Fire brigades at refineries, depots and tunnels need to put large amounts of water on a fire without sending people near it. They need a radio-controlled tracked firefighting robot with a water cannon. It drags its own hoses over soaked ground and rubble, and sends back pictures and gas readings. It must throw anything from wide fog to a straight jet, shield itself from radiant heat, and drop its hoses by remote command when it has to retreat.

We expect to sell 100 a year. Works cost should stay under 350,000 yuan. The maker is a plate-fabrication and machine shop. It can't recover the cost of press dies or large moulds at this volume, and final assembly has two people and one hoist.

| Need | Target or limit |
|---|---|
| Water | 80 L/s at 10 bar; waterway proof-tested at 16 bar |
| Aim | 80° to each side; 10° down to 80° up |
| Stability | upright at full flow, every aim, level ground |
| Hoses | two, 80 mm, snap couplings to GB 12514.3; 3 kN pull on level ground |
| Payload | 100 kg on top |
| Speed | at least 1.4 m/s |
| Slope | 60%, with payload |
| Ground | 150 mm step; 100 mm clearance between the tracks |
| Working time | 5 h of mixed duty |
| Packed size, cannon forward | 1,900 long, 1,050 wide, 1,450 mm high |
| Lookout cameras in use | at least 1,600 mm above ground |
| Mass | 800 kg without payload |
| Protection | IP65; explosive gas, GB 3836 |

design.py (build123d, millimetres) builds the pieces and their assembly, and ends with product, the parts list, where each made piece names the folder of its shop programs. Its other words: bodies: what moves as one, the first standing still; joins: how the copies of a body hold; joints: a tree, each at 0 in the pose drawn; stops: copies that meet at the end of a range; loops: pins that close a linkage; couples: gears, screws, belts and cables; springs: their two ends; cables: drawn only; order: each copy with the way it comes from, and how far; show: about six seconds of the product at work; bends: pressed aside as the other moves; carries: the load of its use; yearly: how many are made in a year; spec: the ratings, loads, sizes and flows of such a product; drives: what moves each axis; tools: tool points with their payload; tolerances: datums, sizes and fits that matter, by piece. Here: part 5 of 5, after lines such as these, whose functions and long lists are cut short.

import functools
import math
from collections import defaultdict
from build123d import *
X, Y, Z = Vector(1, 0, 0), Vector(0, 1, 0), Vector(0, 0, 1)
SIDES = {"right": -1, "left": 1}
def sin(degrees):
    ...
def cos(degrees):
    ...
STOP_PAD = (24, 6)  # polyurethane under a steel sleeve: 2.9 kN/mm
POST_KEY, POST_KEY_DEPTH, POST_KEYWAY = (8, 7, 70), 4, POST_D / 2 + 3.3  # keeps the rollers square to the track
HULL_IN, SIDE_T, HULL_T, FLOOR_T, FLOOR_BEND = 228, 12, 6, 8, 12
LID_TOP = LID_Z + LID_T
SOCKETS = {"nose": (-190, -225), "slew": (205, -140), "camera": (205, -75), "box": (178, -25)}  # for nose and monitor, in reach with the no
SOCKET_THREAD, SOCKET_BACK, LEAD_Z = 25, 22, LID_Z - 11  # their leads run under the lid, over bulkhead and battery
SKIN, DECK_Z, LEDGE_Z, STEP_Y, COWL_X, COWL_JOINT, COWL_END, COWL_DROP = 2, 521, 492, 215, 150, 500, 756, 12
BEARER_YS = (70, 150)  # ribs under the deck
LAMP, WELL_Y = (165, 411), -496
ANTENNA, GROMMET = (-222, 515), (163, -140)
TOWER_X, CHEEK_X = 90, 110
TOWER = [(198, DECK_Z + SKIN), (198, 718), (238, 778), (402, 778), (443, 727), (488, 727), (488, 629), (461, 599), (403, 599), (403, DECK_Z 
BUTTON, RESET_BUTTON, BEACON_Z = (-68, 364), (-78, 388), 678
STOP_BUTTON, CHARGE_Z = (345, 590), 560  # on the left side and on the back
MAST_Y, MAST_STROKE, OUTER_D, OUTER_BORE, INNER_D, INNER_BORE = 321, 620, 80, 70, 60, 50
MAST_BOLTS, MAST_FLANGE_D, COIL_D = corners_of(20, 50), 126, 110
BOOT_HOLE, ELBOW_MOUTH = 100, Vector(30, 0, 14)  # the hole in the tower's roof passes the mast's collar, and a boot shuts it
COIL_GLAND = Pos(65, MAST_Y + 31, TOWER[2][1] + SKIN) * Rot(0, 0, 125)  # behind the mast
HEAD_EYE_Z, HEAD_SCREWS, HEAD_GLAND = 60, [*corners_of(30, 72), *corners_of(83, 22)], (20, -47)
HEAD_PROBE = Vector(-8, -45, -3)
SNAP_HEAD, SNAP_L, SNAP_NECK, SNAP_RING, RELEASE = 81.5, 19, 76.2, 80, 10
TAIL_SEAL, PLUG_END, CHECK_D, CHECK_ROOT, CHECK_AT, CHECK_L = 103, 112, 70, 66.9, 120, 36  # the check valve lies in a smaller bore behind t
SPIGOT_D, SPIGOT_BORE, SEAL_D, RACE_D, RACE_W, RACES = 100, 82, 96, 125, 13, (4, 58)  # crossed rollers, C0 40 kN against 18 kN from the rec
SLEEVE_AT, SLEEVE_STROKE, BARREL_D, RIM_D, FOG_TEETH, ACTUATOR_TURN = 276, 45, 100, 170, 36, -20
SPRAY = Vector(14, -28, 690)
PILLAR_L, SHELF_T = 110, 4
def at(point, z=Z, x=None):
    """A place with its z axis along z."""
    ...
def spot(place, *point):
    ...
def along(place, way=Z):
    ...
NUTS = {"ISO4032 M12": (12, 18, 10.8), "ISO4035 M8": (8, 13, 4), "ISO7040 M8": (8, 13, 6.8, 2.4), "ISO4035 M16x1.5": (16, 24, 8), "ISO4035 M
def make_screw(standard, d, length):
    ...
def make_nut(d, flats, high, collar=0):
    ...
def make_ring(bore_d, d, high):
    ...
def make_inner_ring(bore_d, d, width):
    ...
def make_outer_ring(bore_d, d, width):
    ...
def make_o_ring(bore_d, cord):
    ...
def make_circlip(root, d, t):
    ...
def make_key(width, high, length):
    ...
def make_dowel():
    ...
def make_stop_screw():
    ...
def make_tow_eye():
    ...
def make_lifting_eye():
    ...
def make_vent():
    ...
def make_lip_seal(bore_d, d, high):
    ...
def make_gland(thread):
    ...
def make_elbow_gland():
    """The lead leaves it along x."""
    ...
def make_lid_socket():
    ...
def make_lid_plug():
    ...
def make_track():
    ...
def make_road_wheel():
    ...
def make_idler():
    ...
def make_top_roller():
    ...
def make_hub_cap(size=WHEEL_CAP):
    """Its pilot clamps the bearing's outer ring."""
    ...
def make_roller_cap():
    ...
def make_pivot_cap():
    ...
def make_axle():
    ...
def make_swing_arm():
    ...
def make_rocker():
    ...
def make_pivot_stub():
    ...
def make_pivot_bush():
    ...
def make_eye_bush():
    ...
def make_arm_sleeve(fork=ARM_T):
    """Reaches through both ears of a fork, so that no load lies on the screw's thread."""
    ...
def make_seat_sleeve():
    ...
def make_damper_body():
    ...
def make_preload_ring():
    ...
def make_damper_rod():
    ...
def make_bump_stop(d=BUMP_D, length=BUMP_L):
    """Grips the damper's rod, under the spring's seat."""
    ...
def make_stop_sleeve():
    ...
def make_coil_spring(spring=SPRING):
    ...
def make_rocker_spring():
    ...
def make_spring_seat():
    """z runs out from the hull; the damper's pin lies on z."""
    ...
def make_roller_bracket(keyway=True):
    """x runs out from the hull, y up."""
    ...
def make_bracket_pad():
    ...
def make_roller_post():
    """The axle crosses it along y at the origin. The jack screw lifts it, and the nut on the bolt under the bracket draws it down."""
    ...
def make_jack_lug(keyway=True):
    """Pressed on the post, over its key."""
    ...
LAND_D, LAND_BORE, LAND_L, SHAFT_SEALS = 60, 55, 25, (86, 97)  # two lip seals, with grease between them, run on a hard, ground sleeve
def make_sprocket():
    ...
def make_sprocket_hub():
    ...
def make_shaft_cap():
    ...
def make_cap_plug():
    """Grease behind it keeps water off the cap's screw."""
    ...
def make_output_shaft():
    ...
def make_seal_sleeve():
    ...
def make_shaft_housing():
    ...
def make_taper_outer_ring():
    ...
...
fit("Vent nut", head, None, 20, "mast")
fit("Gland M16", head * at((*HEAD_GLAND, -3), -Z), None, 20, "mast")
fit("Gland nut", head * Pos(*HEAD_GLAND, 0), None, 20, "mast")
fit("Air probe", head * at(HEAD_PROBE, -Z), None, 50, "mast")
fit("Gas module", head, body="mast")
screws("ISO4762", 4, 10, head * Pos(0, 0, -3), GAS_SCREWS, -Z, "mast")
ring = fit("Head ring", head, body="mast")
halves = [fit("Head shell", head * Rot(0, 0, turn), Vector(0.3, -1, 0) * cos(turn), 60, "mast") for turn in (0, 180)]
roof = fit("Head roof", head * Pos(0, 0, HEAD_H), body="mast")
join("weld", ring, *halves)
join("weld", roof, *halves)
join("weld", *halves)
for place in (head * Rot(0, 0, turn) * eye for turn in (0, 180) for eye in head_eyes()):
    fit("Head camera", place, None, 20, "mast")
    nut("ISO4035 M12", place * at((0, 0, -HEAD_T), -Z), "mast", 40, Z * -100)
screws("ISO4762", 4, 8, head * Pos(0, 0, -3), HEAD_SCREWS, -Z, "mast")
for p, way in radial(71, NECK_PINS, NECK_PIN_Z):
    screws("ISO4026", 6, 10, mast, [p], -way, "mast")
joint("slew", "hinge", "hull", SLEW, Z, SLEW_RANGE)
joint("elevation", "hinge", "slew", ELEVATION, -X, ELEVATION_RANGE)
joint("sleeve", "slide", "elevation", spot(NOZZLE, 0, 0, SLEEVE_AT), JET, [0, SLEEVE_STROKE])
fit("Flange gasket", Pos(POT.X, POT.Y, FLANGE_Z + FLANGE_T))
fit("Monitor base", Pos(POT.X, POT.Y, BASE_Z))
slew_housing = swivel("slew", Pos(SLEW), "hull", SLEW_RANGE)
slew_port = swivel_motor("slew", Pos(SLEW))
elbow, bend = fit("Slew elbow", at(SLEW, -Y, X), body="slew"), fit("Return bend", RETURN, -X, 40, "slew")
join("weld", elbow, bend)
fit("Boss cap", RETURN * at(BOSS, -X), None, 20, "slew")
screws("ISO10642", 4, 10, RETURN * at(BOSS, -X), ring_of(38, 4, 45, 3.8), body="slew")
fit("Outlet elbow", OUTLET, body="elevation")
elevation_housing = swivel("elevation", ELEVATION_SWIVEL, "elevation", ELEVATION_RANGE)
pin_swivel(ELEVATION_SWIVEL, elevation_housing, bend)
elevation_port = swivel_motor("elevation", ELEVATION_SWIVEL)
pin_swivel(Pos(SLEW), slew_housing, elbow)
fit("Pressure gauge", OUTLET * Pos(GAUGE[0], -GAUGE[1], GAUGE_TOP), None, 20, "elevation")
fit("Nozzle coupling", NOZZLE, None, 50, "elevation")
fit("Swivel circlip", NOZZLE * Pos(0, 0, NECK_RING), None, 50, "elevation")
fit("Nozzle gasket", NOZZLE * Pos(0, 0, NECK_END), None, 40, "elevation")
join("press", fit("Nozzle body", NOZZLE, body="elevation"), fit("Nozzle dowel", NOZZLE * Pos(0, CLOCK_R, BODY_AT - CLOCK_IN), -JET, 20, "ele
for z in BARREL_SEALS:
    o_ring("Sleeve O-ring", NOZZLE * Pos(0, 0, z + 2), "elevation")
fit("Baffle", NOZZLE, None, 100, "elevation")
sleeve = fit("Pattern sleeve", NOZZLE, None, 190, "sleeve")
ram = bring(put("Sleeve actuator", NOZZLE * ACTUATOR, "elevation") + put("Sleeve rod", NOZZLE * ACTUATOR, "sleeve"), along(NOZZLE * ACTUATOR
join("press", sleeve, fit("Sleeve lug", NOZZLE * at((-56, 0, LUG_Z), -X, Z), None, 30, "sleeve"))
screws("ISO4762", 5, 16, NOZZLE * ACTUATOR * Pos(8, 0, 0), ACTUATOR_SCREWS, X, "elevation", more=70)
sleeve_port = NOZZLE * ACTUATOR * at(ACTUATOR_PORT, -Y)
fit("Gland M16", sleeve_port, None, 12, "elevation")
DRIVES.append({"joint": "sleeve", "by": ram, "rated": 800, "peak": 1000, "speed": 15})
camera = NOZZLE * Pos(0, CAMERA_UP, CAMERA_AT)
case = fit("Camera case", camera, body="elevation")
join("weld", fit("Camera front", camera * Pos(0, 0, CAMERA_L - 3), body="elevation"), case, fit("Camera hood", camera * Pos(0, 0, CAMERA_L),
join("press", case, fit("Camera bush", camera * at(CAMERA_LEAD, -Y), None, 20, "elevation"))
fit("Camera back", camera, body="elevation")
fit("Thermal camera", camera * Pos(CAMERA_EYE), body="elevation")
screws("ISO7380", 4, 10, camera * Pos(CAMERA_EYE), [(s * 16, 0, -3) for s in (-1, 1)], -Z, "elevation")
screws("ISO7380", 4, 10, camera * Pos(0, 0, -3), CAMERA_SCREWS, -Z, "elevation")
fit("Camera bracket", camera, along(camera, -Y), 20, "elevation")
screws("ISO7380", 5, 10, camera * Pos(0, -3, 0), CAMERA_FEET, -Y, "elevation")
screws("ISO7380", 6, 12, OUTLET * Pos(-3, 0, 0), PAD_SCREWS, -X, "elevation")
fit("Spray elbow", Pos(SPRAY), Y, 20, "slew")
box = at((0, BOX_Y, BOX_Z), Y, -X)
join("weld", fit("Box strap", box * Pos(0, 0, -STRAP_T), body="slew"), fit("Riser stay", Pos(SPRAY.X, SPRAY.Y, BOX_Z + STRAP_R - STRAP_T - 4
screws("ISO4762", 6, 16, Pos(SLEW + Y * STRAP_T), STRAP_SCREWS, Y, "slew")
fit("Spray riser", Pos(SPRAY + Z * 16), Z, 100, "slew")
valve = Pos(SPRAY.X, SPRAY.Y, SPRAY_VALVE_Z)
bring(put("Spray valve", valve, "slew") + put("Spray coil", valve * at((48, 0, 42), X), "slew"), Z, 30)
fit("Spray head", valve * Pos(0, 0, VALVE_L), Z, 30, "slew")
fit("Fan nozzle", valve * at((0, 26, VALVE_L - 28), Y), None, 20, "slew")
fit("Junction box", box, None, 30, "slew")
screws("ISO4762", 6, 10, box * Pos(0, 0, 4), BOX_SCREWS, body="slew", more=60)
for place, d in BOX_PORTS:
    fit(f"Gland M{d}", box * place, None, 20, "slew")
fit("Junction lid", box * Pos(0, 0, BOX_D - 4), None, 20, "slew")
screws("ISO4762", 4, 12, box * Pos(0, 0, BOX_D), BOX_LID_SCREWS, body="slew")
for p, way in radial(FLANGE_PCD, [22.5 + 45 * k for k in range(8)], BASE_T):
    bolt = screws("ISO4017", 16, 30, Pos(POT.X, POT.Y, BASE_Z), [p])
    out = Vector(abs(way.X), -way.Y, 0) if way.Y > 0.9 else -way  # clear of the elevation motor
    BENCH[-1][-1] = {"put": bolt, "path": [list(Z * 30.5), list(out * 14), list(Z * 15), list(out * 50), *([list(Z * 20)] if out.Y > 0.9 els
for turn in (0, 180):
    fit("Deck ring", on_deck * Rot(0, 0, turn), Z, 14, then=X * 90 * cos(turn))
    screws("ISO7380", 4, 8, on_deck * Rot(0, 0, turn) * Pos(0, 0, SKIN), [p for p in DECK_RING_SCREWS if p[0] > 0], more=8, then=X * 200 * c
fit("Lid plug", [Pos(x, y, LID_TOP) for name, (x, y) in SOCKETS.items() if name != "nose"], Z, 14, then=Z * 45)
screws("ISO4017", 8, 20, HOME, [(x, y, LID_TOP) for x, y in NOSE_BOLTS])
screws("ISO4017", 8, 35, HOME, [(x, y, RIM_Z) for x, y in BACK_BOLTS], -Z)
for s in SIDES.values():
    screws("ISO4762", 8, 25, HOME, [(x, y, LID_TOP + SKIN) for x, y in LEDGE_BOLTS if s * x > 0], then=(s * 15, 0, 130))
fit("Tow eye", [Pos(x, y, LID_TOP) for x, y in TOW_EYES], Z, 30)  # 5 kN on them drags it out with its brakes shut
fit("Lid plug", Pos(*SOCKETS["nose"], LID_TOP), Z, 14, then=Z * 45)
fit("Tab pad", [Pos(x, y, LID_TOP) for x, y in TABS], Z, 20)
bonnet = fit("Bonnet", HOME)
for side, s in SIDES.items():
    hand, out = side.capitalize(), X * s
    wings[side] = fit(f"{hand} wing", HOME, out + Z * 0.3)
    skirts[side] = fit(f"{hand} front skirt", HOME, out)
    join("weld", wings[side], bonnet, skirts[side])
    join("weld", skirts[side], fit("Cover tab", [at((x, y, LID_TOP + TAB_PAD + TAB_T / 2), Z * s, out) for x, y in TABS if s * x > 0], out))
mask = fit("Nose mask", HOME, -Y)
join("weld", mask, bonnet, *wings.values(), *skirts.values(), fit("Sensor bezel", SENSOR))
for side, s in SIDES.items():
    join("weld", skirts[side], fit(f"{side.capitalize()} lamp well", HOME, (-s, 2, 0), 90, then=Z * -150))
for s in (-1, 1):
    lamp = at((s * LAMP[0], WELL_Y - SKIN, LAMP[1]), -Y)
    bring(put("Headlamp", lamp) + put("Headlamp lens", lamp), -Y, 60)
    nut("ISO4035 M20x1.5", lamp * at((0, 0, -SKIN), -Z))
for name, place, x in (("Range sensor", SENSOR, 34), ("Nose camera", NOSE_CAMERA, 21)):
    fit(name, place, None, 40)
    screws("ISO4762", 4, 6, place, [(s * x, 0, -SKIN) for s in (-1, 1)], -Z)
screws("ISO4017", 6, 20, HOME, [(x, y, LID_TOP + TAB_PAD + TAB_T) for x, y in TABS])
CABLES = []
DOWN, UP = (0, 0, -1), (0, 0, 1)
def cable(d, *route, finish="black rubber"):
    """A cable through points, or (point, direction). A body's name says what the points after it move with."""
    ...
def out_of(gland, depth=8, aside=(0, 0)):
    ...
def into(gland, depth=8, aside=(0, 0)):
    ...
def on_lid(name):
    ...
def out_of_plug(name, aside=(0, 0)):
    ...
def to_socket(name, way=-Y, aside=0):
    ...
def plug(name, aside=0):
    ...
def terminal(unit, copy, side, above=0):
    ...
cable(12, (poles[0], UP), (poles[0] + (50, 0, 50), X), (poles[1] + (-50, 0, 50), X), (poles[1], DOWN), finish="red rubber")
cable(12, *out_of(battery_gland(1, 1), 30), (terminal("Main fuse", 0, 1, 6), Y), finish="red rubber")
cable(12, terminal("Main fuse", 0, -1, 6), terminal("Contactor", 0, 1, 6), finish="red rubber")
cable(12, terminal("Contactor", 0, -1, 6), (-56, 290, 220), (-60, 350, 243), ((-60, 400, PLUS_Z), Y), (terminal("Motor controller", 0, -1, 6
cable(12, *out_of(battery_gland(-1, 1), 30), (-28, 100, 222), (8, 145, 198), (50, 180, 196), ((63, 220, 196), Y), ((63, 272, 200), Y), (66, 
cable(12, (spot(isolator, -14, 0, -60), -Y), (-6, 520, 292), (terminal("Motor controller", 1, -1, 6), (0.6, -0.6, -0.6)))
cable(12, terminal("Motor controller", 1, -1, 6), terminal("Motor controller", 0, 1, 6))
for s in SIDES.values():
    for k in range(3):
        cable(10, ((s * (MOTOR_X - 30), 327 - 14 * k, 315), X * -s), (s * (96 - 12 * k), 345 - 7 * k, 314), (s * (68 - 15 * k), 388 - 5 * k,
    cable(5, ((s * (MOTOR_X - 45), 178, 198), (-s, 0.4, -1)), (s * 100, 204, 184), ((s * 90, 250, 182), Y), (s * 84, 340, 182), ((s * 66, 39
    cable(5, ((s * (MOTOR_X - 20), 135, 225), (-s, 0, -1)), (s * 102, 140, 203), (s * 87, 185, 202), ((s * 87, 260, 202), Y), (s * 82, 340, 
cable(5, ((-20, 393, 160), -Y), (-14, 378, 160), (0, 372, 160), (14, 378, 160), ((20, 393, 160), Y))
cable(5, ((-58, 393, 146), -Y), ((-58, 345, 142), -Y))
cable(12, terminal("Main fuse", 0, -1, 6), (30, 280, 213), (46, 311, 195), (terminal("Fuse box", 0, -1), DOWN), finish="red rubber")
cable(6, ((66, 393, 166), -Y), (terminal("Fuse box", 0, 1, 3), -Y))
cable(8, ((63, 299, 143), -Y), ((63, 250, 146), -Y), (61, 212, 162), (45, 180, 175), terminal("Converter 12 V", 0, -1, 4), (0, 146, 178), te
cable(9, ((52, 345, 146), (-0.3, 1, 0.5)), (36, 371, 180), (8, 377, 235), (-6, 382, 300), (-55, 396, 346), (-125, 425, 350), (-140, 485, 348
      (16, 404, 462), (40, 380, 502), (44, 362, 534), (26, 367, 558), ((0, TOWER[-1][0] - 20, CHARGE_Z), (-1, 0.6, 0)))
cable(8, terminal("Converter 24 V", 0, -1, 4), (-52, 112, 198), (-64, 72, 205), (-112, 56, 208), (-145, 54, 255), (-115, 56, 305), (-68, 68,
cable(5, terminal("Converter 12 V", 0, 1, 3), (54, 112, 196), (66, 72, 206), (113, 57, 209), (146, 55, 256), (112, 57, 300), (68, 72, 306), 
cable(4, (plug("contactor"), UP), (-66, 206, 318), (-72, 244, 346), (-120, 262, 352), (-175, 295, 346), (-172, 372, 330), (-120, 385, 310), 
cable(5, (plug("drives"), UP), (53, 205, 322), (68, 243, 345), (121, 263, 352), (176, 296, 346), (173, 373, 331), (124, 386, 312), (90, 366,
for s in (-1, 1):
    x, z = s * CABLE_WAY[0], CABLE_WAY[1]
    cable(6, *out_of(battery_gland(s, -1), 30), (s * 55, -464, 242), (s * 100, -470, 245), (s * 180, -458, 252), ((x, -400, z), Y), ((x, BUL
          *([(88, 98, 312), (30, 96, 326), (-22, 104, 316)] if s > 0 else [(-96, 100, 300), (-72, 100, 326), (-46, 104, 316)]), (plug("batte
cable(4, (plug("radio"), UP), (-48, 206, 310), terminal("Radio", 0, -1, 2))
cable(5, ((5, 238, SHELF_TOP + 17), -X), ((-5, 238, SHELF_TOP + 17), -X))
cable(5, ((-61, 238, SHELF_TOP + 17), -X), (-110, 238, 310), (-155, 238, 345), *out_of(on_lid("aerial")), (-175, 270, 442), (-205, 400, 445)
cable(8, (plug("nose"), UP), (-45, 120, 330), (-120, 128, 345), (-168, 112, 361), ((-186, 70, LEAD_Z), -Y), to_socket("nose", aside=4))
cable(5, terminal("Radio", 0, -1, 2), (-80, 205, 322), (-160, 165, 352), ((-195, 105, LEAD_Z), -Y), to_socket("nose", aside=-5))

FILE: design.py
for (u, v), ends in (((-4, -4), [(-172, -380, 405), ((-LAMP[0], WELL_Y + 14, LAMP[1]), -Y)]),
                     ((4, -4), [(-115, -335, 405), (-20, -385, 424), (110, -420, 428), ((LAMP[0], WELL_Y + 14, LAMP[1]), -Y)]),
                     ((4, 4), [(-130, -325, 428), (-40, -420, 465), (spot(SENSOR, 0, 0, -20), SENSOR_OUT)]),
                     ((-4, 4), [(-150, -345, 418), (-40, -450, 420), (spot(NOSE_CAMERA, 0, 0, -30), -Y)])):
    x, y = SOCKETS["nose"][0] + u, SOCKETS["nose"][1]
    cable(5, *out_of_plug("nose", (u, v)), ((x, y + 35, 476 - v), Y), ((x, y + 140, 476 - v), Y), ((x + 4, y + 178 - v, 438), DOWN), ((x + 12, y + 140, 400 + v), -Y), ((x + 28, y, 400 + v), -Y), *ends)
# Tower: the start button, whose lead has cores for its lamp and for the reset button, the stop button and the beacon
cable(3, (Vector(*BUTTON, TOWER[2][1] - 32) + Y * 6, DOWN), (RESET_BUTTON[0] + 4, RESET_BUTTON[1] - 8, TOWER[2][1] - 50), ((*RESET_BUTTON, TOWER[2][1] - 22), UP))
for aside, ends in (((-4, 2), [(-55, 290, 540), (-70, 340, 620), ((*BUTTON, TOWER[2][1] - 32), UP)]),
                    ((4, 2), [(15, 262, 530), (42, 300, 578), (46, 335, 590), ((TOWER_X - 32, *STOP_BUTTON), X)]),
                    ((0, -5), [(-45, 275, 560), (-52, 350, 635), (-25, 420, 670), (spot(beacon, 0, 0, -16), Y)])):
    cable(5, (plug("tower", aside[0]), UP), (-26 + aside[0], 208 + aside[1], 332), *out_of(on_lid("tower"), aside=aside), (-20 + aside[0], 238 + aside[1], 470), *ends)
# Mast motor, hose releases, and the coiled cable to the head, whose video cores branch off to the radio
cable(4, (terminal("Radio", 1, -1), UP), (spot(on_lid("head"), 0, 0, -12), UP))
cable(6, (plug("mast"), UP), (11, 215, 319), (0, 262, 318), (-30, 284, 280), (-34, 290, 215), ((-18, 303, 180), (1, 1, 0)))
for s, inlet in zip(SIDES.values(), INLETS.values()):
    cable(5, (plug("tail", 2 * s), UP), (s * 3 - 2, 226, 332 - 3 * s), (s * 3 + 52, 315, 335 - 3 * s), (s * 4 + 26, 450, 330), *out_of(on_lid("tail"), aside=(4 * s, 0)), (s * 8, 560, 442), (s * 25, 650, 410), (s * 68, 695, 368), (spot(inlet, 0, RAM_MOTOR_Y, 230), -along(inlet)))
COIL_TURNS = [791, 805, 818, 832, 851, 876, 906, 941, 978, 1018]
turns = [((COIL_D / 2 * sin(a), MAST_Y - COIL_D / 2 * cos(a), low + (high - low) * a / 360), (cos(a), sin(a), (high - low) / math.pi / COIL_D)) for low, high in zip(COIL_TURNS, COIL_TURNS[1:]) for a in range(0, 360, 60)]
cable(10, (plug("head"), UP), (28, 208, 335), *out_of(on_lid("head")), (26, 242, 540), (55, 275, 645), (65, 335, 712), *((spot(COIL_GLAND, 0, 0, z), UP) for z in (-14, 4)))
cable(10, *((spot(COIL_GLAND, x, 0, ELBOW_MOUTH.Z), along(COIL_GLAND, X)) for x in (12, 31)), ((0, MAST_Y + 69, 791), (-1, -0.2, -0.04)), ((-COIL_D / 2, MAST_Y, 789), -Y),
      *turns[:30], "mast", *turns[30:], (18, 269, 1045), *into(head * at((*HEAD_GLAND, -3), -Z), 17))
cable(2, "mast", (spot(head, *HEAD_PROBE + Z * 8), UP), (spot(head, HEAD_PROBE.X, -38, 18), Y))
for eye in (Rot(0, 0, turn) * eye for turn in (0, 180) for eye in head_eyes()):
    cable(3, "mast", (spot(head * eye, 0, 0, -12), -along(eye)), (spot(head * eye, 0, 44 - HEAD_EYE_Z, -48 if abs(eye.position.Y) > 1 else -40), DOWN))

# Monitor: three conduits, whose plugs pass the grommet one by one, slide through it in one bundle; the slew draws 250 at most from their loops under the nose. Their ribs are left off
BUNDLE = at((*GROMMET, DECK_Z), (7, -24, 59))


def in_bundle(x, y):
    return [(spot(BUNDLE, x, y, z), along(BUNDLE)) for z in (-6, 64)]


def slack(r, rise):
    """A loop that lies on the lid, and comes back to turn upward from the place given by rise."""
    x, y, z, bend = 140, -300, LID_TOP + 27, 52
    turn = [((x + r * cos(a), y - r * sin(a), z), (-sin(a), -cos(a), 0)) for a in range(0, 181, 45)]
    return [*turn, *(((rise[0] + a / 9, rise[1] + bend * sin(a), z + bend * (1 - cos(a))), (0.15, cos(a), sin(a))) for a in (0, 45, 90))]


cable(12, plug("box"), (75, 128, 312), (125, 158, 326), (168, 148, 350), ((SOCKETS["box"][0], 100, LEAD_Z), -Y), to_socket("box"))
cable(8, plug("slew"), (50, 112, 330), (105, 116, 350), (140, 96, 362), ((152, 50, LEAD_Z), -Y), ((152, -90, LEAD_Z), -Y), to_socket("slew", X))
cable(6, terminal("Radio", 1, 1, 5), (95, 195, 345), (165, 190, 358), ((SOCKETS["camera"][0], 130, LEAD_Z), -Y), to_socket("camera"))
cable(16, *out_of_plug("box"), ((186, -77, 492), (0.08, -1, 0)), (189, -170, 460), (190, -255, 416), *slack(50, (157, -172)), *in_bundle(5.4, 0), (196, -180, 625),
      "slew", (212, -164, 670), (220, -105, 699), (222, -30, 700), (198, 24, 692), *into(box * BOX_PORTS[0][0]))
cable(10, *out_of_plug("slew"), ((208, -173, 473), -Y), (208, -236, 442), *slack(68, (139, -170)), *in_bundle(-6, 6), (168, -166, 620),
      "slew", (148, -160, 645), (105, -158, 652), (60, -168, 652), (5, -181, 652), (-42, -168, 652), (-80, -135, 647), (-115, -128, 630), (-158, -143, 610), (-183, -130, 601), *into(slew_port))
TIE = at((-17, -380, 826), (0.2, -1, 0.1))
cable(10, *out_of_plug("camera"), ((219, -105, 473), (0.35, -1, 0)), (229, -175, 452), (225, -255, 416), *slack(82, (120, -176)), *in_bundle(-6, -6), (138, -186, 620),
      "slew", (108, -200, 650), (70, -212, 693), (38, -212, 728), (5, -195, 755), (-14, -182, 795), (-19, -192, 842), (-20, -225, 874),
      "elevation", (-22, -277, 883), (-25, -321, 860), (-28, -352, 833), (spot(TIE, -5.5, 0, 6), along(TIE)), (-27, -414, 842), (-46, -424, 874), (-60, -403, 899), (-54, -364, 910), (-28, -322, 918), *[(spot(camera, *CAMERA_LEAD + Y * y), along(camera, Y)) for y in (-4, 20)])
# From the junction box to the elevation motor, the nozzle, the pressure gauge and the spray valve
cable(10, "slew", *out_of(box * BOX_PORTS[1][0]), (180, 22, 722), (192, -25, 710), (186, -108, 690), (160, -157, 678), (120, -181, 672), (70, -177, 670), (0, -165, 670), (-45, -157, 668), (-90, -143, 658), (-120, -152, 625),
      (-126, -180, 590), (-128, -225, 573), (-130, -275, 578), (-110, -304, 594), (-84, -294, 609), *into(elevation_port))
cable(10, "slew", *out_of(box * BOX_PORTS[3][0]), (86, 12, 866), (55, -70, 866), (15, -150, 866), (-4, -222, 878),
      "elevation", (-9, -278, 880), (-17, -321, 851), (-18, -350, 828), (spot(TIE, 5.5, 0, 6), along(TIE)), (0, -420, 834), (14, -455, 818), (28, -495, 806), (44, -548, 818), (60, -598, 858), (70, -626, 905), *into(sleeve_port))
cable(9, "slew", *out_of(box * BOX_PORTS[2][0]), (176, 16, 756), (160, -40, 756), (90, -105, 745), (62, -145, 720), (60, -172, 695), (65, -213, 685),
      "elevation", (78, -246, 710), (105, -254, 748), (138, -262, 800), (132, -258, 865), ((93, -240, 900), -X))
cable(6, "slew", *out_of(box * BOX_PORTS[4][0]), (62, 32, 880), (80, 18, 908), ((91, SPRAY.Y + 27, SPRAY_VALVE_Z + 42), -Y))
for piece, place, body in (("Conduit band", BUNDLE * Pos(0, 0, 59), "hull"), ("Cable band", TIE * Pos(0, 0, 1), "elevation")):
    ORDER.append({"put": put(piece, place, body), "in_place": "tied"})


def copies(name, piece):
    return [place * piece for place in PLACES[name]]


if __name__ == "__main__":
    assembly = Compound(children=[
        *copies("Hull floor", make_hull_floor()),  # Hull floor
        *copies("Hull side", make_hull_side()),  # Hull side
        *copies("Bow", make_bow()),  # Bow
        *copies("Bow plate", make_bow_plate()),  # Bow plate
        *copies("Bulkhead", make_bulkhead()),  # Bulkhead
        *copies("Sleeper", make_sleeper()),  # Sleeper
        *copies("Hull rim", make_hull_rim()),  # Hull rim
        *copies("Bracket pad", make_bracket_pad()),  # Bracket pad
        *copies("Spring seat", make_spring_seat()),  # Spring seat
        *copies("Bolt M8x25", make_screw("ISO4017", 8, 25)),  # Bolt M8x25
        *copies("Pivot stub", make_pivot_stub()),  # Pivot stub
        *copies("Cap screw M8x20", make_screw("ISO4762", 8, 20)),  # Cap screw M8x20
        *copies("Roller bracket", make_roller_bracket()),  # Roller bracket
        *copies("Cap screw M8x50", make_screw("ISO4762", 8, 50)),  # Cap screw M8x50
        *copies("Roller post", make_roller_post()),  # Roller post
        *copies("Jack lug", make_jack_lug()),  # Jack lug
        *copies("Axle", make_axle()),  # Axle
        *copies("Top roller", make_top_roller()),  # Top roller
        *copies("Wheel bearing inner", make_inner_ring(17, 35, 14)),  # Wheel bearing inner
        *copies("Wheel bearing outer", make_outer_ring(17, 35, 14)),  # Wheel bearing outer
        *copies("Thin nut M16x1.5", make_nut(*NUTS["ISO4035 M16x1.5"])),  # Thin nut M16x1.5
        *copies("Roller cap", make_roller_cap()),  # Roller cap
        *copies("Countersunk screw M4x12", make_screw("ISO10642", 4, 12)),  # Countersunk screw M4x12
        *copies("Cap screw M8x55", make_screw("ISO4762", 8, 55)),  # Cap screw M8x55
        *copies("Thin nut M8", make_nut(*NUTS["ISO4035 M8"])),  # Thin nut M8
        *copies("Nut M12", make_nut(*NUTS["ISO4032 M12"])),  # Nut M12
        *copies("Bolt M12x90", make_screw("ISO4017", 12, 90)),  # Bolt M12x90
        *copies("Large washer", make_ring(13, 37, 3)),  # Large washer
        *copies("Post key", make_key(*POST_KEY)),  # Post key
        *copies("Reducer case", make_reducer_case()),  # Reducer case
        *copies("Reducer output", make_reducer_output()),  # Reducer output
        *copies("Reducer input", make_reducer_input()),  # Reducer input
        *copies("Drive stator", make_drive_stator()),  # Drive stator
        *copies("Drive rotor", make_drive_rotor()),  # Drive rotor
        *copies("Cap screw M8x25", make_screw("ISO4762", 8, 25)),  # Cap screw M8x25
        *copies("Brake body", make_brake_body()),  # Brake body
        *copies("Brake disc", make_brake_disc()),  # Brake disc
        *copies("Cap screw M6x60", make_screw("ISO4762", 6, 60)),  # Cap screw M6x60
        *copies("Encoder", make_encoder()),  # Encoder
        *copies("Cap screw M4x10", make_screw("ISO4762", 4, 10)),  # Cap screw M4x10
        *copies("Shaft housing", make_shaft_housing()),  # Shaft housing
        *copies("Housing O-ring", make_o_ring(96.8, 2)),  # Housing O-ring
        *copies("Taper cup", make_taper_outer_ring()),  # Taper cup
        *copies("Taper cone", make_taper_inner_ring()),  # Taper cone
        *copies("Shaft seal", make_lip_seal(LAND_D, 85, 8)),  # Shaft seal
        *copies("Seal sleeve", make_seal_sleeve()),  # Seal sleeve
        *copies("Output shaft", make_output_shaft()),  # Output shaft
        *copies("Shaft nut", make_shaft_nut()),  # Shaft nut
        *copies("Reducer key", make_key(12, 8, 80)),  # Reducer key
        *copies("Hub key", make_key(14, 9, 56)),  # Hub key
        *copies("Bonded seal", make_ring(10.7, 16, 1.5)),  # Bonded seal
        *copies("Cap screw M10x40", make_screw("ISO4762", 10, 40)),  # Cap screw M10x40
        *copies("Sprocket hub", make_sprocket_hub()),  # Sprocket hub
        *copies("Sprocket", make_sprocket()),  # Sprocket
        *copies("Shaft cap", make_shaft_cap()),  # Shaft cap
        *copies("Cap screw M10x30", make_screw("ISO4762", 10, 30)),  # Cap screw M10x30
        *copies("Cap screw M10x25", make_screw("ISO4762", 10, 25)),  # Cap screw M10x25
        *copies("Cap plug", make_cap_plug()),  # Cap plug
        *copies("Rocker", make_rocker()),  # Rocker
        *copies("Pivot bush", make_pivot_bush()),  # Pivot bush
        *copies("Pivot circlip", make_circlip(23.9, 31, 1.2)),  # Pivot circlip
        *copies("Pivot cap", make_pivot_cap()),  # Pivot cap
        *copies("Countersunk screw M4x20", make_screw("ISO10642", 4, 20)),  # Countersunk screw M4x20
        *copies("Damper body", make_damper_body()),  # Damper body
        *copies("Damper rod", make_damper_rod()),  # Damper rod
        *copies("Coil spring", make_coil_spring()),  # Coil spring
        *copies("Rocker spring", make_rocker_spring()),  # Rocker spring
        *copies("Bump stop", make_bump_stop()),  # Bump stop
        *copies("Rocker stop", make_bump_stop(*STOP_PAD)),  # Rocker stop
        *copies("Stop sleeve", make_stop_sleeve()),  # Stop sleeve
        *copies("Eye bush", make_eye_bush()),  # Eye bush
        *copies("Arm sleeve", make_arm_sleeve()),  # Arm sleeve
        *copies("Seat sleeve", make_seat_sleeve()),  # Seat sleeve
        *copies("Washer M8", make_ring(8.4, 16, 1.6)),  # Washer M8
        *copies("Preload ring", make_preload_ring()),  # Preload ring
        *copies("Button screw M8x50", make_screw("ISO7380", 8, 50)),  # Button screw M8x50
        *copies("Lock nut M8", make_nut(*NUTS["ISO7040 M8"])),  # Lock nut M8
        *copies("Button screw M8x40", make_screw("ISO7380", 8, 40)),  # Button screw M8x40
        *copies("Road wheel", make_road_wheel()),  # Road wheel
        *copies("Hub cap", make_hub_cap()),  # Hub cap
        *copies("Idler", make_idler()),  # Idler
        *copies("Swing arm", make_swing_arm()),  # Swing arm
        *copies("Track", make_track()),  # Track
        *copies("Bulkhead bush", make_bush(12, 22, HULL_T)),  # Bulkhead bush
        *copies("Battery base", make_battery_base()),  # Battery base
        *copies("Battery wall", make_battery_wall()),  # Battery wall
        *copies("Battery frame", make_battery_frame()),  # Battery frame
        *copies("Cell module", make_cell_module()),  # Cell module
        *copies("Cap screw M6x12", make_screw("ISO4762", 6, 12)),  # Cap screw M6x12
        *copies("Gland M20", make_gland(20)),  # Gland M20
        *copies("Battery lid", make_battery_lid()),  # Battery lid
        *copies("Isolator", make_isolator()),  # Isolator
        *copies("Button nut", make_nut(22, 25, 4)),  # Button nut
        *copies("Lid gasket", make_lid_gasket()),  # Lid gasket
        *copies("Lid", make_lid()),  # Lid
        *copies("Bolt M8x20", make_screw("ISO4017", 8, 20)),  # Bolt M8x20
        *copies("Bolt M8x35", make_screw("ISO4017", 8, 35)),  # Bolt M8x35
        *copies("Gland M25", make_gland(25)),  # Gland M25
        *copies("Gland M16", make_gland(16)),  # Gland M16
        *copies("Vent", make_vent()),  # Vent
        *copies("Tow eye", make_tow_eye()),  # Tow eye
        *copies("Lifting eye", make_lifting_eye()),  # Lifting eye
        *copies("Lid socket", make_lid_socket()),  # Lid socket
        *copies("Lid plug", make_lid_plug()),  # Lid plug
        *copies("Elbow gland", make_elbow_gland()),  # Elbow gland
        *copies("Mast boot", make_mast_boot()),  # Mast boot
        *copies("Mast gasket", make_mast_gasket()),  # Mast gasket
        *copies("Outer tube", make_outer_tube()),  # Outer tube
        *copies("Mast flange", make_mast_flange()),  # Mast flange
        *copies("Mast foot", make_mast_foot()),  # Mast foot
        *copies("Lead screw", make_lead_screw()),  # Lead screw
        *copies("Mast bearing inner", make_inner_ring(17, 35, 10)),  # Mast bearing inner
        *copies("Mast bearing outer", make_outer_ring(17, 35, 10)),  # Mast bearing outer
        *copies("Mast circlip", make_circlip(16.2, 21, 1)),  # Mast circlip
        *copies("Foot circlip", make_circlip(30.5, 37, 1.5)),  # Foot circlip
        *copies("Mast seal", make_lip_seal(22, 35, 7)),  # Mast seal
        *copies("Mast O-ring", make_o_ring(65, 3)),  # Mast O-ring
        *copies("Mast motor", make_mast_motor()),  # Mast motor
        *copies("Mast motor shaft", make_mast_motor_shaft()),  # Mast motor shaft
        *copies("Cap screw M4x12", make_screw("ISO4762", 4, 12)),  # Cap screw M4x12

        *copies("Mast piston", make_mast_piston()),  # Mast piston
        *copies("Lead nut", make_lead_nut()),  # Lead nut
        *copies("Cap screw M4x20", make_screw("ISO4762", 4, 20)),  # Cap screw M4x20
        *copies("Inner tube", make_inner_tube()),  # Inner tube
        *copies("Set screw M6x10", make_screw("ISO4026", 6, 10)),  # Set screw M6x10
        *copies("Countersunk screw M5x12", make_screw("ISO10642", 5, 12)),  # Countersunk screw M5x12
        *copies("Mast guide", make_mast_guide()),  # Mast guide
        *copies("Mast key", make_key(8, 7, 28)),  # Mast key
        *copies("Mast wiper", make_mast_wiper()),  # Mast wiper
        *copies("Mast collar", make_mast_collar()),  # Mast collar
        *copies("Button screw M5x12", make_screw("ISO7380", 5, 12)),  # Button screw M5x12
        *copies("Cap screw M6x20", make_screw("ISO4762", 6, 20)),  # Cap screw M6x20
        *copies("Manifold foot", make_manifold_foot()),  # Manifold foot
        *copies("Manifold pot", make_manifold_pot()),  # Manifold pot
        *copies("Manifold bottom", make_manifold_bottom()),  # Manifold bottom
        *copies("Drain valve", make_drain_valve()),  # Drain valve
        *copies("Feed pipe", make_feed_pipe()),  # Feed pipe
        *copies("Inlet socket", make_inlet_socket()),  # Inlet socket
        *copies("Pipe saddle", make_pipe_saddle()),  # Pipe saddle
        *copies("Manifold flange", make_manifold_flange()),  # Manifold flange
        *copies("Bolt M10x20", make_screw("ISO4017", 10, 20)),  # Bolt M10x20
        *copies("Check valve", make_check_valve()),  # Check valve
        *copies("Valve O-ring", make_o_ring(CHECK_ROOT, 2)),  # Valve O-ring
        *copies("Valve circlip", make_circlip(64, CHECK_D + 3, 2.5)),  # Valve circlip
        *copies("Release collar", make_release_collar()),  # Release collar
        *copies("Release case", make_release_case()),  # Release case
        *copies("Release rod", make_release_rod()),  # Release rod
        *copies("Cap screw M5x12", make_screw("ISO4762", 5, 12)),  # Cap screw M5x12
        *copies("Hose tail", make_hose_tail()),  # Hose tail
        *copies("Tail O-ring", make_o_ring(71, 3)),  # Tail O-ring
        *copies("Flange gasket", make_flange_gasket()),  # Flange gasket
        *copies("Monitor base", make_monitor_base()),  # Monitor base
        *copies("Bolt M16x30", make_screw("ISO4017", 16, 30)),  # Bolt M16x30
        *copies("Deck", make_deck()),  # Deck
        *copies("Deck ring", make_deck_ring()),  # Deck ring
        *copies("Clinch nut", make_clinch_nut()),  # Clinch nut
        *copies("Button screw M4x8", make_screw("ISO7380", 4, 8)),  # Button screw M4x8
        *copies("Pipe cowl", make_pipe_cowl()),  # Pipe cowl
        *copies("Tail cowl", make_tail_cowl()),  # Tail cowl
        *copies("Deck bearer", make_deck_bearer()),  # Deck bearer
        *copies("Cowl end", make_cowl_end()),  # Cowl end
        *copies("Right ledge", make_right_ledge()),  # Right ledge
        *copies("Step plate", make_step_plate()),  # Step plate
        *copies("Right side skirt", make_right_side_skirt()),  # Right side skirt
        *copies("Right blister", make_right_blister()),  # Right blister
        *copies("Blister nose", make_blister_nose()),  # Blister nose
        *copies("Tail plate", make_tail_plate()),  # Tail plate
        *copies("Left ledge", make_left_ledge()),  # Left ledge
        *copies("Left side skirt", make_left_side_skirt()),  # Left side skirt
        *copies("Left blister", make_left_blister()),  # Left blister
        *copies("Tower hood", make_tower_hood()),  # Tower hood
        *copies("Tower back", make_tower_back()),  # Tower back
        *copies("Hatch frame", make_hatch_frame()),  # Hatch frame
        *copies("Tower side", make_tower_side()),  # Tower side
        *copies("Right tower cheek", make_right_tower_cheek()),  # Right tower cheek
        *copies("Stop side", make_stop_side()),  # Stop side
        *copies("Left tower cheek", make_left_tower_cheek()),  # Left tower cheek
        *copies("Start button", make_button(26, 24)),  # Start button
        *copies("Stop button", make_button(32, 22)),  # Stop button
        *copies("Charge socket", make_charge_socket()),  # Charge socket
        *copies("Reset button", make_reset_button()),  # Reset button
        *copies("Thin nut M12", make_nut(*NUTS["ISO4035 M12"])),  # Thin nut M12
        *copies("Antenna", make_antenna()),  # Antenna
        *copies("Grommet", make_grommet()),  # Grommet
        *copies("Bolt M6x10", make_screw("ISO4017", 6, 10)),  # Bolt M6x10
        *copies("Tower hatch", make_tower_hatch()),  # Tower hatch
        *copies("Beacon", make_beacon()),  # Beacon
        *copies("Beacon dome", make_beacon_dome()),  # Beacon dome
        *copies("Thin nut M20x1.5", make_nut(*NUTS["ISO4035 M20x1.5"])),  # Thin nut M20x1.5
        *copies("Button screw M5x10", make_screw("ISO7380", 5, 10)),  # Button screw M5x10
        *copies("Head neck", make_head_neck()),  # Head neck
        *copies("Head floor", make_head_floor()),  # Head floor
        *copies("Button screw M5x8", make_screw("ISO7380", 5, 8)),  # Button screw M5x8
        *copies("Gland nut", make_nut(16, 19, 3)),  # Gland nut
        *copies("Vent nut", make_nut(12, 15, 3)),  # Vent nut
        *copies("Gas module", make_gas_module()),  # Gas module
        *copies("Air probe", make_air_probe()),  # Air probe
        *copies("Head ring", make_head_ring()),  # Head ring
        *copies("Head shell", make_head_shell()),  # Head shell
        *copies("Head roof", make_head_roof()),  # Head roof
        *copies("Head camera", make_head_camera()),  # Head camera
        *copies("Cap screw M4x8", make_screw("ISO4762", 4, 8)),  # Cap screw M4x8
        *copies("Swivel spigot", make_swivel_spigot()),  # Swivel spigot
        *copies("Swivel O-ring", make_o_ring(SEAL_ROOT, 3)),  # Swivel O-ring
        *copies("Swivel housing", make_swivel_housing()),  # Swivel housing
        *copies("Swivel bearing inner", make_inner_ring(SPIGOT_D, RACE_D, RACE_W)),  # Swivel bearing inner
        *copies("Swivel bearing outer", make_outer_ring(SPIGOT_D, RACE_D, RACE_W)),  # Swivel bearing outer
        *copies("Wheel key", make_key(6, 6, 32)),  # Wheel key
        *copies("Worm wheel", make_worm_wheel()),  # Worm wheel
        *copies("Cap screw M5x6", make_screw("ISO4762", 5, 6)),  # Cap screw M5x6
        *copies("Stop screw", make_stop_screw()),  # Stop screw
        *copies("Swivel circlip", make_circlip(CLIP_ROOT, 107, 1.2)),  # Swivel circlip
        *copies("Set screw M8x12", make_screw("ISO4026", 8, 12)),  # Set screw M8x12
        *copies("Worm", make_worm()),  # Worm
        *copies("Worm bearing inner", make_inner_ring(15, 32, 9)),  # Worm bearing inner
        *copies("Worm bearing outer", make_outer_ring(15, 32, 9)),  # Worm bearing outer
        *copies("Worm cover", make_worm_cover()),  # Worm cover
        *copies("Hand knob", make_hand_knob()),  # Hand knob
        *copies("Set screw M4x6", make_screw("ISO4026", 4, 6)),  # Set screw M4x6
        *copies("Gearmotor case", make_gearmotor_case()),  # Gearmotor case
        *copies("Gearmotor shaft", make_gearmotor_shaft()),  # Gearmotor shaft
        *copies("Cap screw M5x16", make_screw("ISO4762", 5, 16)),  # Cap screw M5x16
        *copies("Slew elbow", make_slew_elbow()),  # Slew elbow
        *copies("Return bend", make_return_bend()),  # Return bend
        *copies("Boss cap", make_boss_cap()),  # Boss cap
        *copies("Countersunk screw M4x10", make_screw("ISO10642", 4, 10)),  # Countersunk screw M4x10
        *copies("Outlet elbow", make_outlet_elbow()),  # Outlet elbow
        *copies("Swivel dowel", make_dowel()),  # Swivel dowel
        *copies("Pressure gauge", make_pressure_gauge()),  # Pressure gauge
        *copies("Nozzle coupling", make_nozzle_coupling()),  # Nozzle coupling
        *copies("Nozzle gasket", make_nozzle_gasket()),  # Nozzle gasket
        *copies("Nozzle body", make_nozzle_body()),  # Nozzle body
        *copies("Nozzle dowel", make_clock_dowel()),  # Nozzle dowel
        *copies("Sleeve O-ring", make_o_ring(BARREL_D - 4.7, 3)),  # Sleeve O-ring
        *copies("Baffle", make_baffle()),  # Baffle
        *copies("Pattern sleeve", make_pattern_sleeve()),  # Pattern sleeve
        *copies("Sleeve actuator", make_sleeve_actuator()),  # Sleeve actuator
        *copies("Sleeve rod", make_sleeve_rod()),  # Sleeve rod
        *copies("Sleeve lug", make_sleeve_lug()),  # Sleeve lug
        *copies("Camera case", make_camera_case()),  # Camera case
        *copies("Camera front", make_camera_front()),  # Camera front
        *copies("Camera hood", make_camera_hood()),  # Camera hood
        *copies("Camera bush", make_bush(10, 16, 6)),  # Camera bush
        *copies("Camera back", make_camera_back()),  # Camera back
        *copies("Thermal camera", make_thermal_camera()),  # Thermal camera
        *copies("Button screw M4x10", make_screw("ISO7380", 4, 10)),  # Button screw M4x10
        *copies("Camera bracket", make_camera_bracket()),  # Camera bracket
        *copies("Button screw M6x12", make_screw("ISO7380", 6, 12)),  # Button screw M6x12
        *copies("Spray elbow", make_spray_elbow()),  # Spray elbow
        *copies("Box strap", make_box_strap()),  # Box strap
        *copies("Riser stay", make_riser_stay()),  # Riser stay
        *copies("Cap screw M6x16", make_screw("ISO4762", 6, 16)),  # Cap screw M6x16
        *copies("Spray riser", make_spray_riser()),  # Spray riser
        *copies("Spray valve", make_spray_valve()),  # Spray valve
        *copies("Spray coil", make_spray_coil()),  # Spray coil
        *copies("Spray head", make_spray_head()),  # Spray head
        *copies("Fan nozzle", make_fan_nozzle()),  # Fan nozzle
        *copies("Junction box", make_junction_box()),  # Junction box
        *copies("Cap screw M6x10", make_screw("ISO4762", 6, 10)),  # Cap screw M6x10
        *copies("Junction lid", make_junction_lid()),  # Junction lid
        *copies("Belly plate", make_belly_plate()),  # Belly plate
        *copies("Belly gasket", make_belly_gasket()),  # Belly gasket
        *copies("Motor controller", make_unit("Motor controller")),  # Motor controller
        *copies("Converter 24 V", make_unit("Converter 24 V")),  # Converter 24 V
        *copies("Converter 12 V", make_unit("Converter 12 V")),  # Converter 12 V
        *copies("Contactor", make_unit("Contactor")),  # Contactor
        *copies("Main fuse", make_unit("Main fuse")),  # Main fuse
        *copies("Fuse box", make_unit("Fuse box")),  # Fuse box
        *copies("Tilt sensor", make_unit("Tilt sensor")),  # Tilt sensor
        *copies("Shelf pillar", make_standoff(6, 10, PILLAR_L, 10)),  # Shelf pillar
        *copies("Shelf", make_shelf()),  # Shelf
        *copies("Radio", make_unit("Radio")),  # Radio
        *copies("Board standoff", make_standoff(3, 5.5, 8, 4)),  # Board standoff
        *copies("Control board", make_control_board()),  # Control board
        *copies("Cap screw M3x6", make_screw("ISO4762", 3, 6)),  # Cap screw M3x6
        *copies("Countersunk screw M6x20", make_screw("ISO10642", 6, 20)),  # Countersunk screw M6x20
        *copies("Tab pad", make_tab_pad()),  # Tab pad
        *copies("Bonnet", make_bonnet()),  # Bonnet
        *copies("Right wing", make_right_wing()),  # Right wing
        *copies("Right front skirt", make_right_front_skirt()),  # Right front skirt
        *copies("Cover tab", make_cover_tab()),  # Cover tab
        *copies("Left wing", make_left_wing()),  # Left wing
        *copies("Left front skirt", make_left_front_skirt()),  # Left front skirt
        *copies("Nose mask", make_nose_mask()),  # Nose mask
        *copies("Sensor bezel", make_sensor_bezel()),  # Sensor bezel
        *copies("Right lamp well", make_right_lamp_well()),  # Right lamp well
        *copies("Left lamp well", make_left_lamp_well()),  # Left lamp well
        *copies("Headlamp", make_headlamp()),  # Headlamp
        *copies("Headlamp lens", make_headlamp_lens()),  # Headlamp lens
        *copies("Range sensor", make_range_sensor()),  # Range sensor
        *copies("Cap screw M4x6", make_screw("ISO4762", 4, 6)),  # Cap screw M4x6
        *copies("Nose camera", make_nose_camera()),  # Nose camera
        *copies("Bolt M6x20", make_screw("ISO4017", 6, 20)),  # Bolt M6x20
        *copies("Conduit band", make_ring(27, 28, 10)),  # Conduit band
        *copies("Cable band", make_ring(21, 22, 10)),  # Cable band
    ])

product = {
    "name": "Tracked fire-fighting robot",
    "yearly": 100,

    "pieces": PIECES,
    "bodies": BODIES,
    "joins": JOINS,
    "joints": JOINTS,
    "stops": STOPS,
    "bends": BENDS,
    "loops": LOOPS,
    "couples": COUPLES,
    "springs": SPRINGS,
    "drives": DRIVES,
    "tools": [
        {"on": "Nozzle body-1", "at": list(spot(NOZZLE, 0, 0, LIP)), "payload_kg": 3},  # the water in elbow and nozzle
        {"on": "Deck-1", "at": [0, sum(BEARER_YS) / 2, DECK_Z + SKIN], "payload_kg": 100},
    ],
    # Supply: 48 V from two 25.6 V 110 Ah modules in series, through the 300 A fuse and the contactor, to two 200 A controllers; the isolator breaks the minus.
    #   Each controller drives its track motor (4 kW, 95 A, 175 A peak, three leads of 25 mm2), reads its encoder and lifts its 24 V brake.
    #   The fuse box, ahead of the contactor, guards the 24 V converter (15 A), the 12 V converter (3 A) and the charging socket (25 A), which its diode leaves dead.
    #   Its fuses, and the board's, reset by themselves, so the lid comes off only for a repair.
    # 24 V 20 A from its converter to the control board, where every lead that leaves it has a fuse or a bridge's current limit. Its bridges drive the slew and
    #   elevation motors (2.9 A, limited to 3.2), the mast motor (1.7 A), the sleeve (1.5 A) and the two releases (1 A); it reads the mast's encoder, which it homes
    #   on the lower stop, the sleeve's potentiometer and the gauge, and switches the lamps, the beacon, the spray valve and the contactor's coil. It makes 5 V and 3.3 V.
    # 12 V 10 A from its converter to the radios, which feed the cameras. Controllers, battery, tilt sensor, range sensor, gas module and the absolute encoders
    #   of slew and elevation talk CAN; those follow the hand knobs too, are set once against the end stops, and keep the axes a degree short of them.
    # Stop: the button's two contacts each hold a relay, 17 mA, one in its plus and one in its minus. The relays, in series, feed the contactor's coil, the controllers'
    #   enable and the bridges, and are tried one at a time at each start. The brakes close by their springs; the spray stays on, and the sleeve runs back to fog.
    # Tipping: its weight holds 1930 N m about the last road wheel. At 10 bar, full fog (1380 N) asks 1110 when level and 1280 at -15 degrees; a straight jet (3600 N) asks 2900 when level.
    #   The pump is far off and quicker than the sleeve, so the board always reckons with the full 10 bar, whatever the gauge reads, and with the tilt. It lets the sleeve out only as far
    #   as that asks 80% of the moment: fully from 29 degrees up, where the jet throws farthest. It lowers the nozzle no faster than the sleeve comes back, and nose up
    #   on more than 3 degrees it raises the lowest elevation. The sleeve rests at fog at start-up, at a stop and on loss of the radio.
    # Hoses: a brigade's 80 mm snap hose is pushed on, and taken off at the ring, by hand and with no power. The robot drops it with the pump off: the board works
    #   a release only under 2 bar, where the pawls ask 400 N and the ring, dry, 580; the ring would lock itself only at a friction of 0.97. Then the rod draws in.
    "cables": CABLES,
    "tolerances": {"together": [["Swivel housing", "Slew elbow"], ["Swivel housing", "Return bend"]]},
    "order": ORDER,
    "show": [
        {"move": {"left sprocket": 360, "right sprocket": 360, "left ring": RELEASE, "right ring": RELEASE}, "seconds": 1.2},
        {"move": {"mast": MAST_STROKE, "slew": -50, "elevation": -25}, "seconds": 1.6},
        {"move": {"slew": 50, "elevation": 10, "sleeve": SLEEVE_STROKE}, "seconds": 1.8},
        {"move": {"slew": 0, "elevation": 30, "sleeve": 0, "mast": 0, "left release": RELEASE, "right release": RELEASE, "left ring": 0, "right ring": 0}, "seconds": 1.4},
    ],
    "carries": [{"on": ["Deck-1"], "newtons": 1000}],
    "spec": {
        "size": [910, 1612, None],
        "grams": 720000,
        "volts": 48,
        "run_hours": 5,
        "ip": 65,  # the upper works; the hull is sealed to IP67
        # From each inlet to the nozzle, whose windows pass a ball of 24, and to the cooling spray; its solenoid valve is drawn open
        "flows": [{"of": "water", "bar": 10, "in": list(spot(inlet, 0, 0, 40)), "out": list(out), "bore": clear}
                  for inlet in INLETS.values() for out, clear in ((spot(NOZZLE, 0, 25, LIP - 24), 20), (spot(valve, 0, 0, VALVE_L + 80), 10))],
        "loads": [{"on": "Nozzle body-1", "newtons": 3600, "way": list(-JET)}, {"in": "Feed pipe-1", "bar": 16}, {"in": "Return bend-1", "bar": 16}],  # recoil at 80 l/s
    },
}
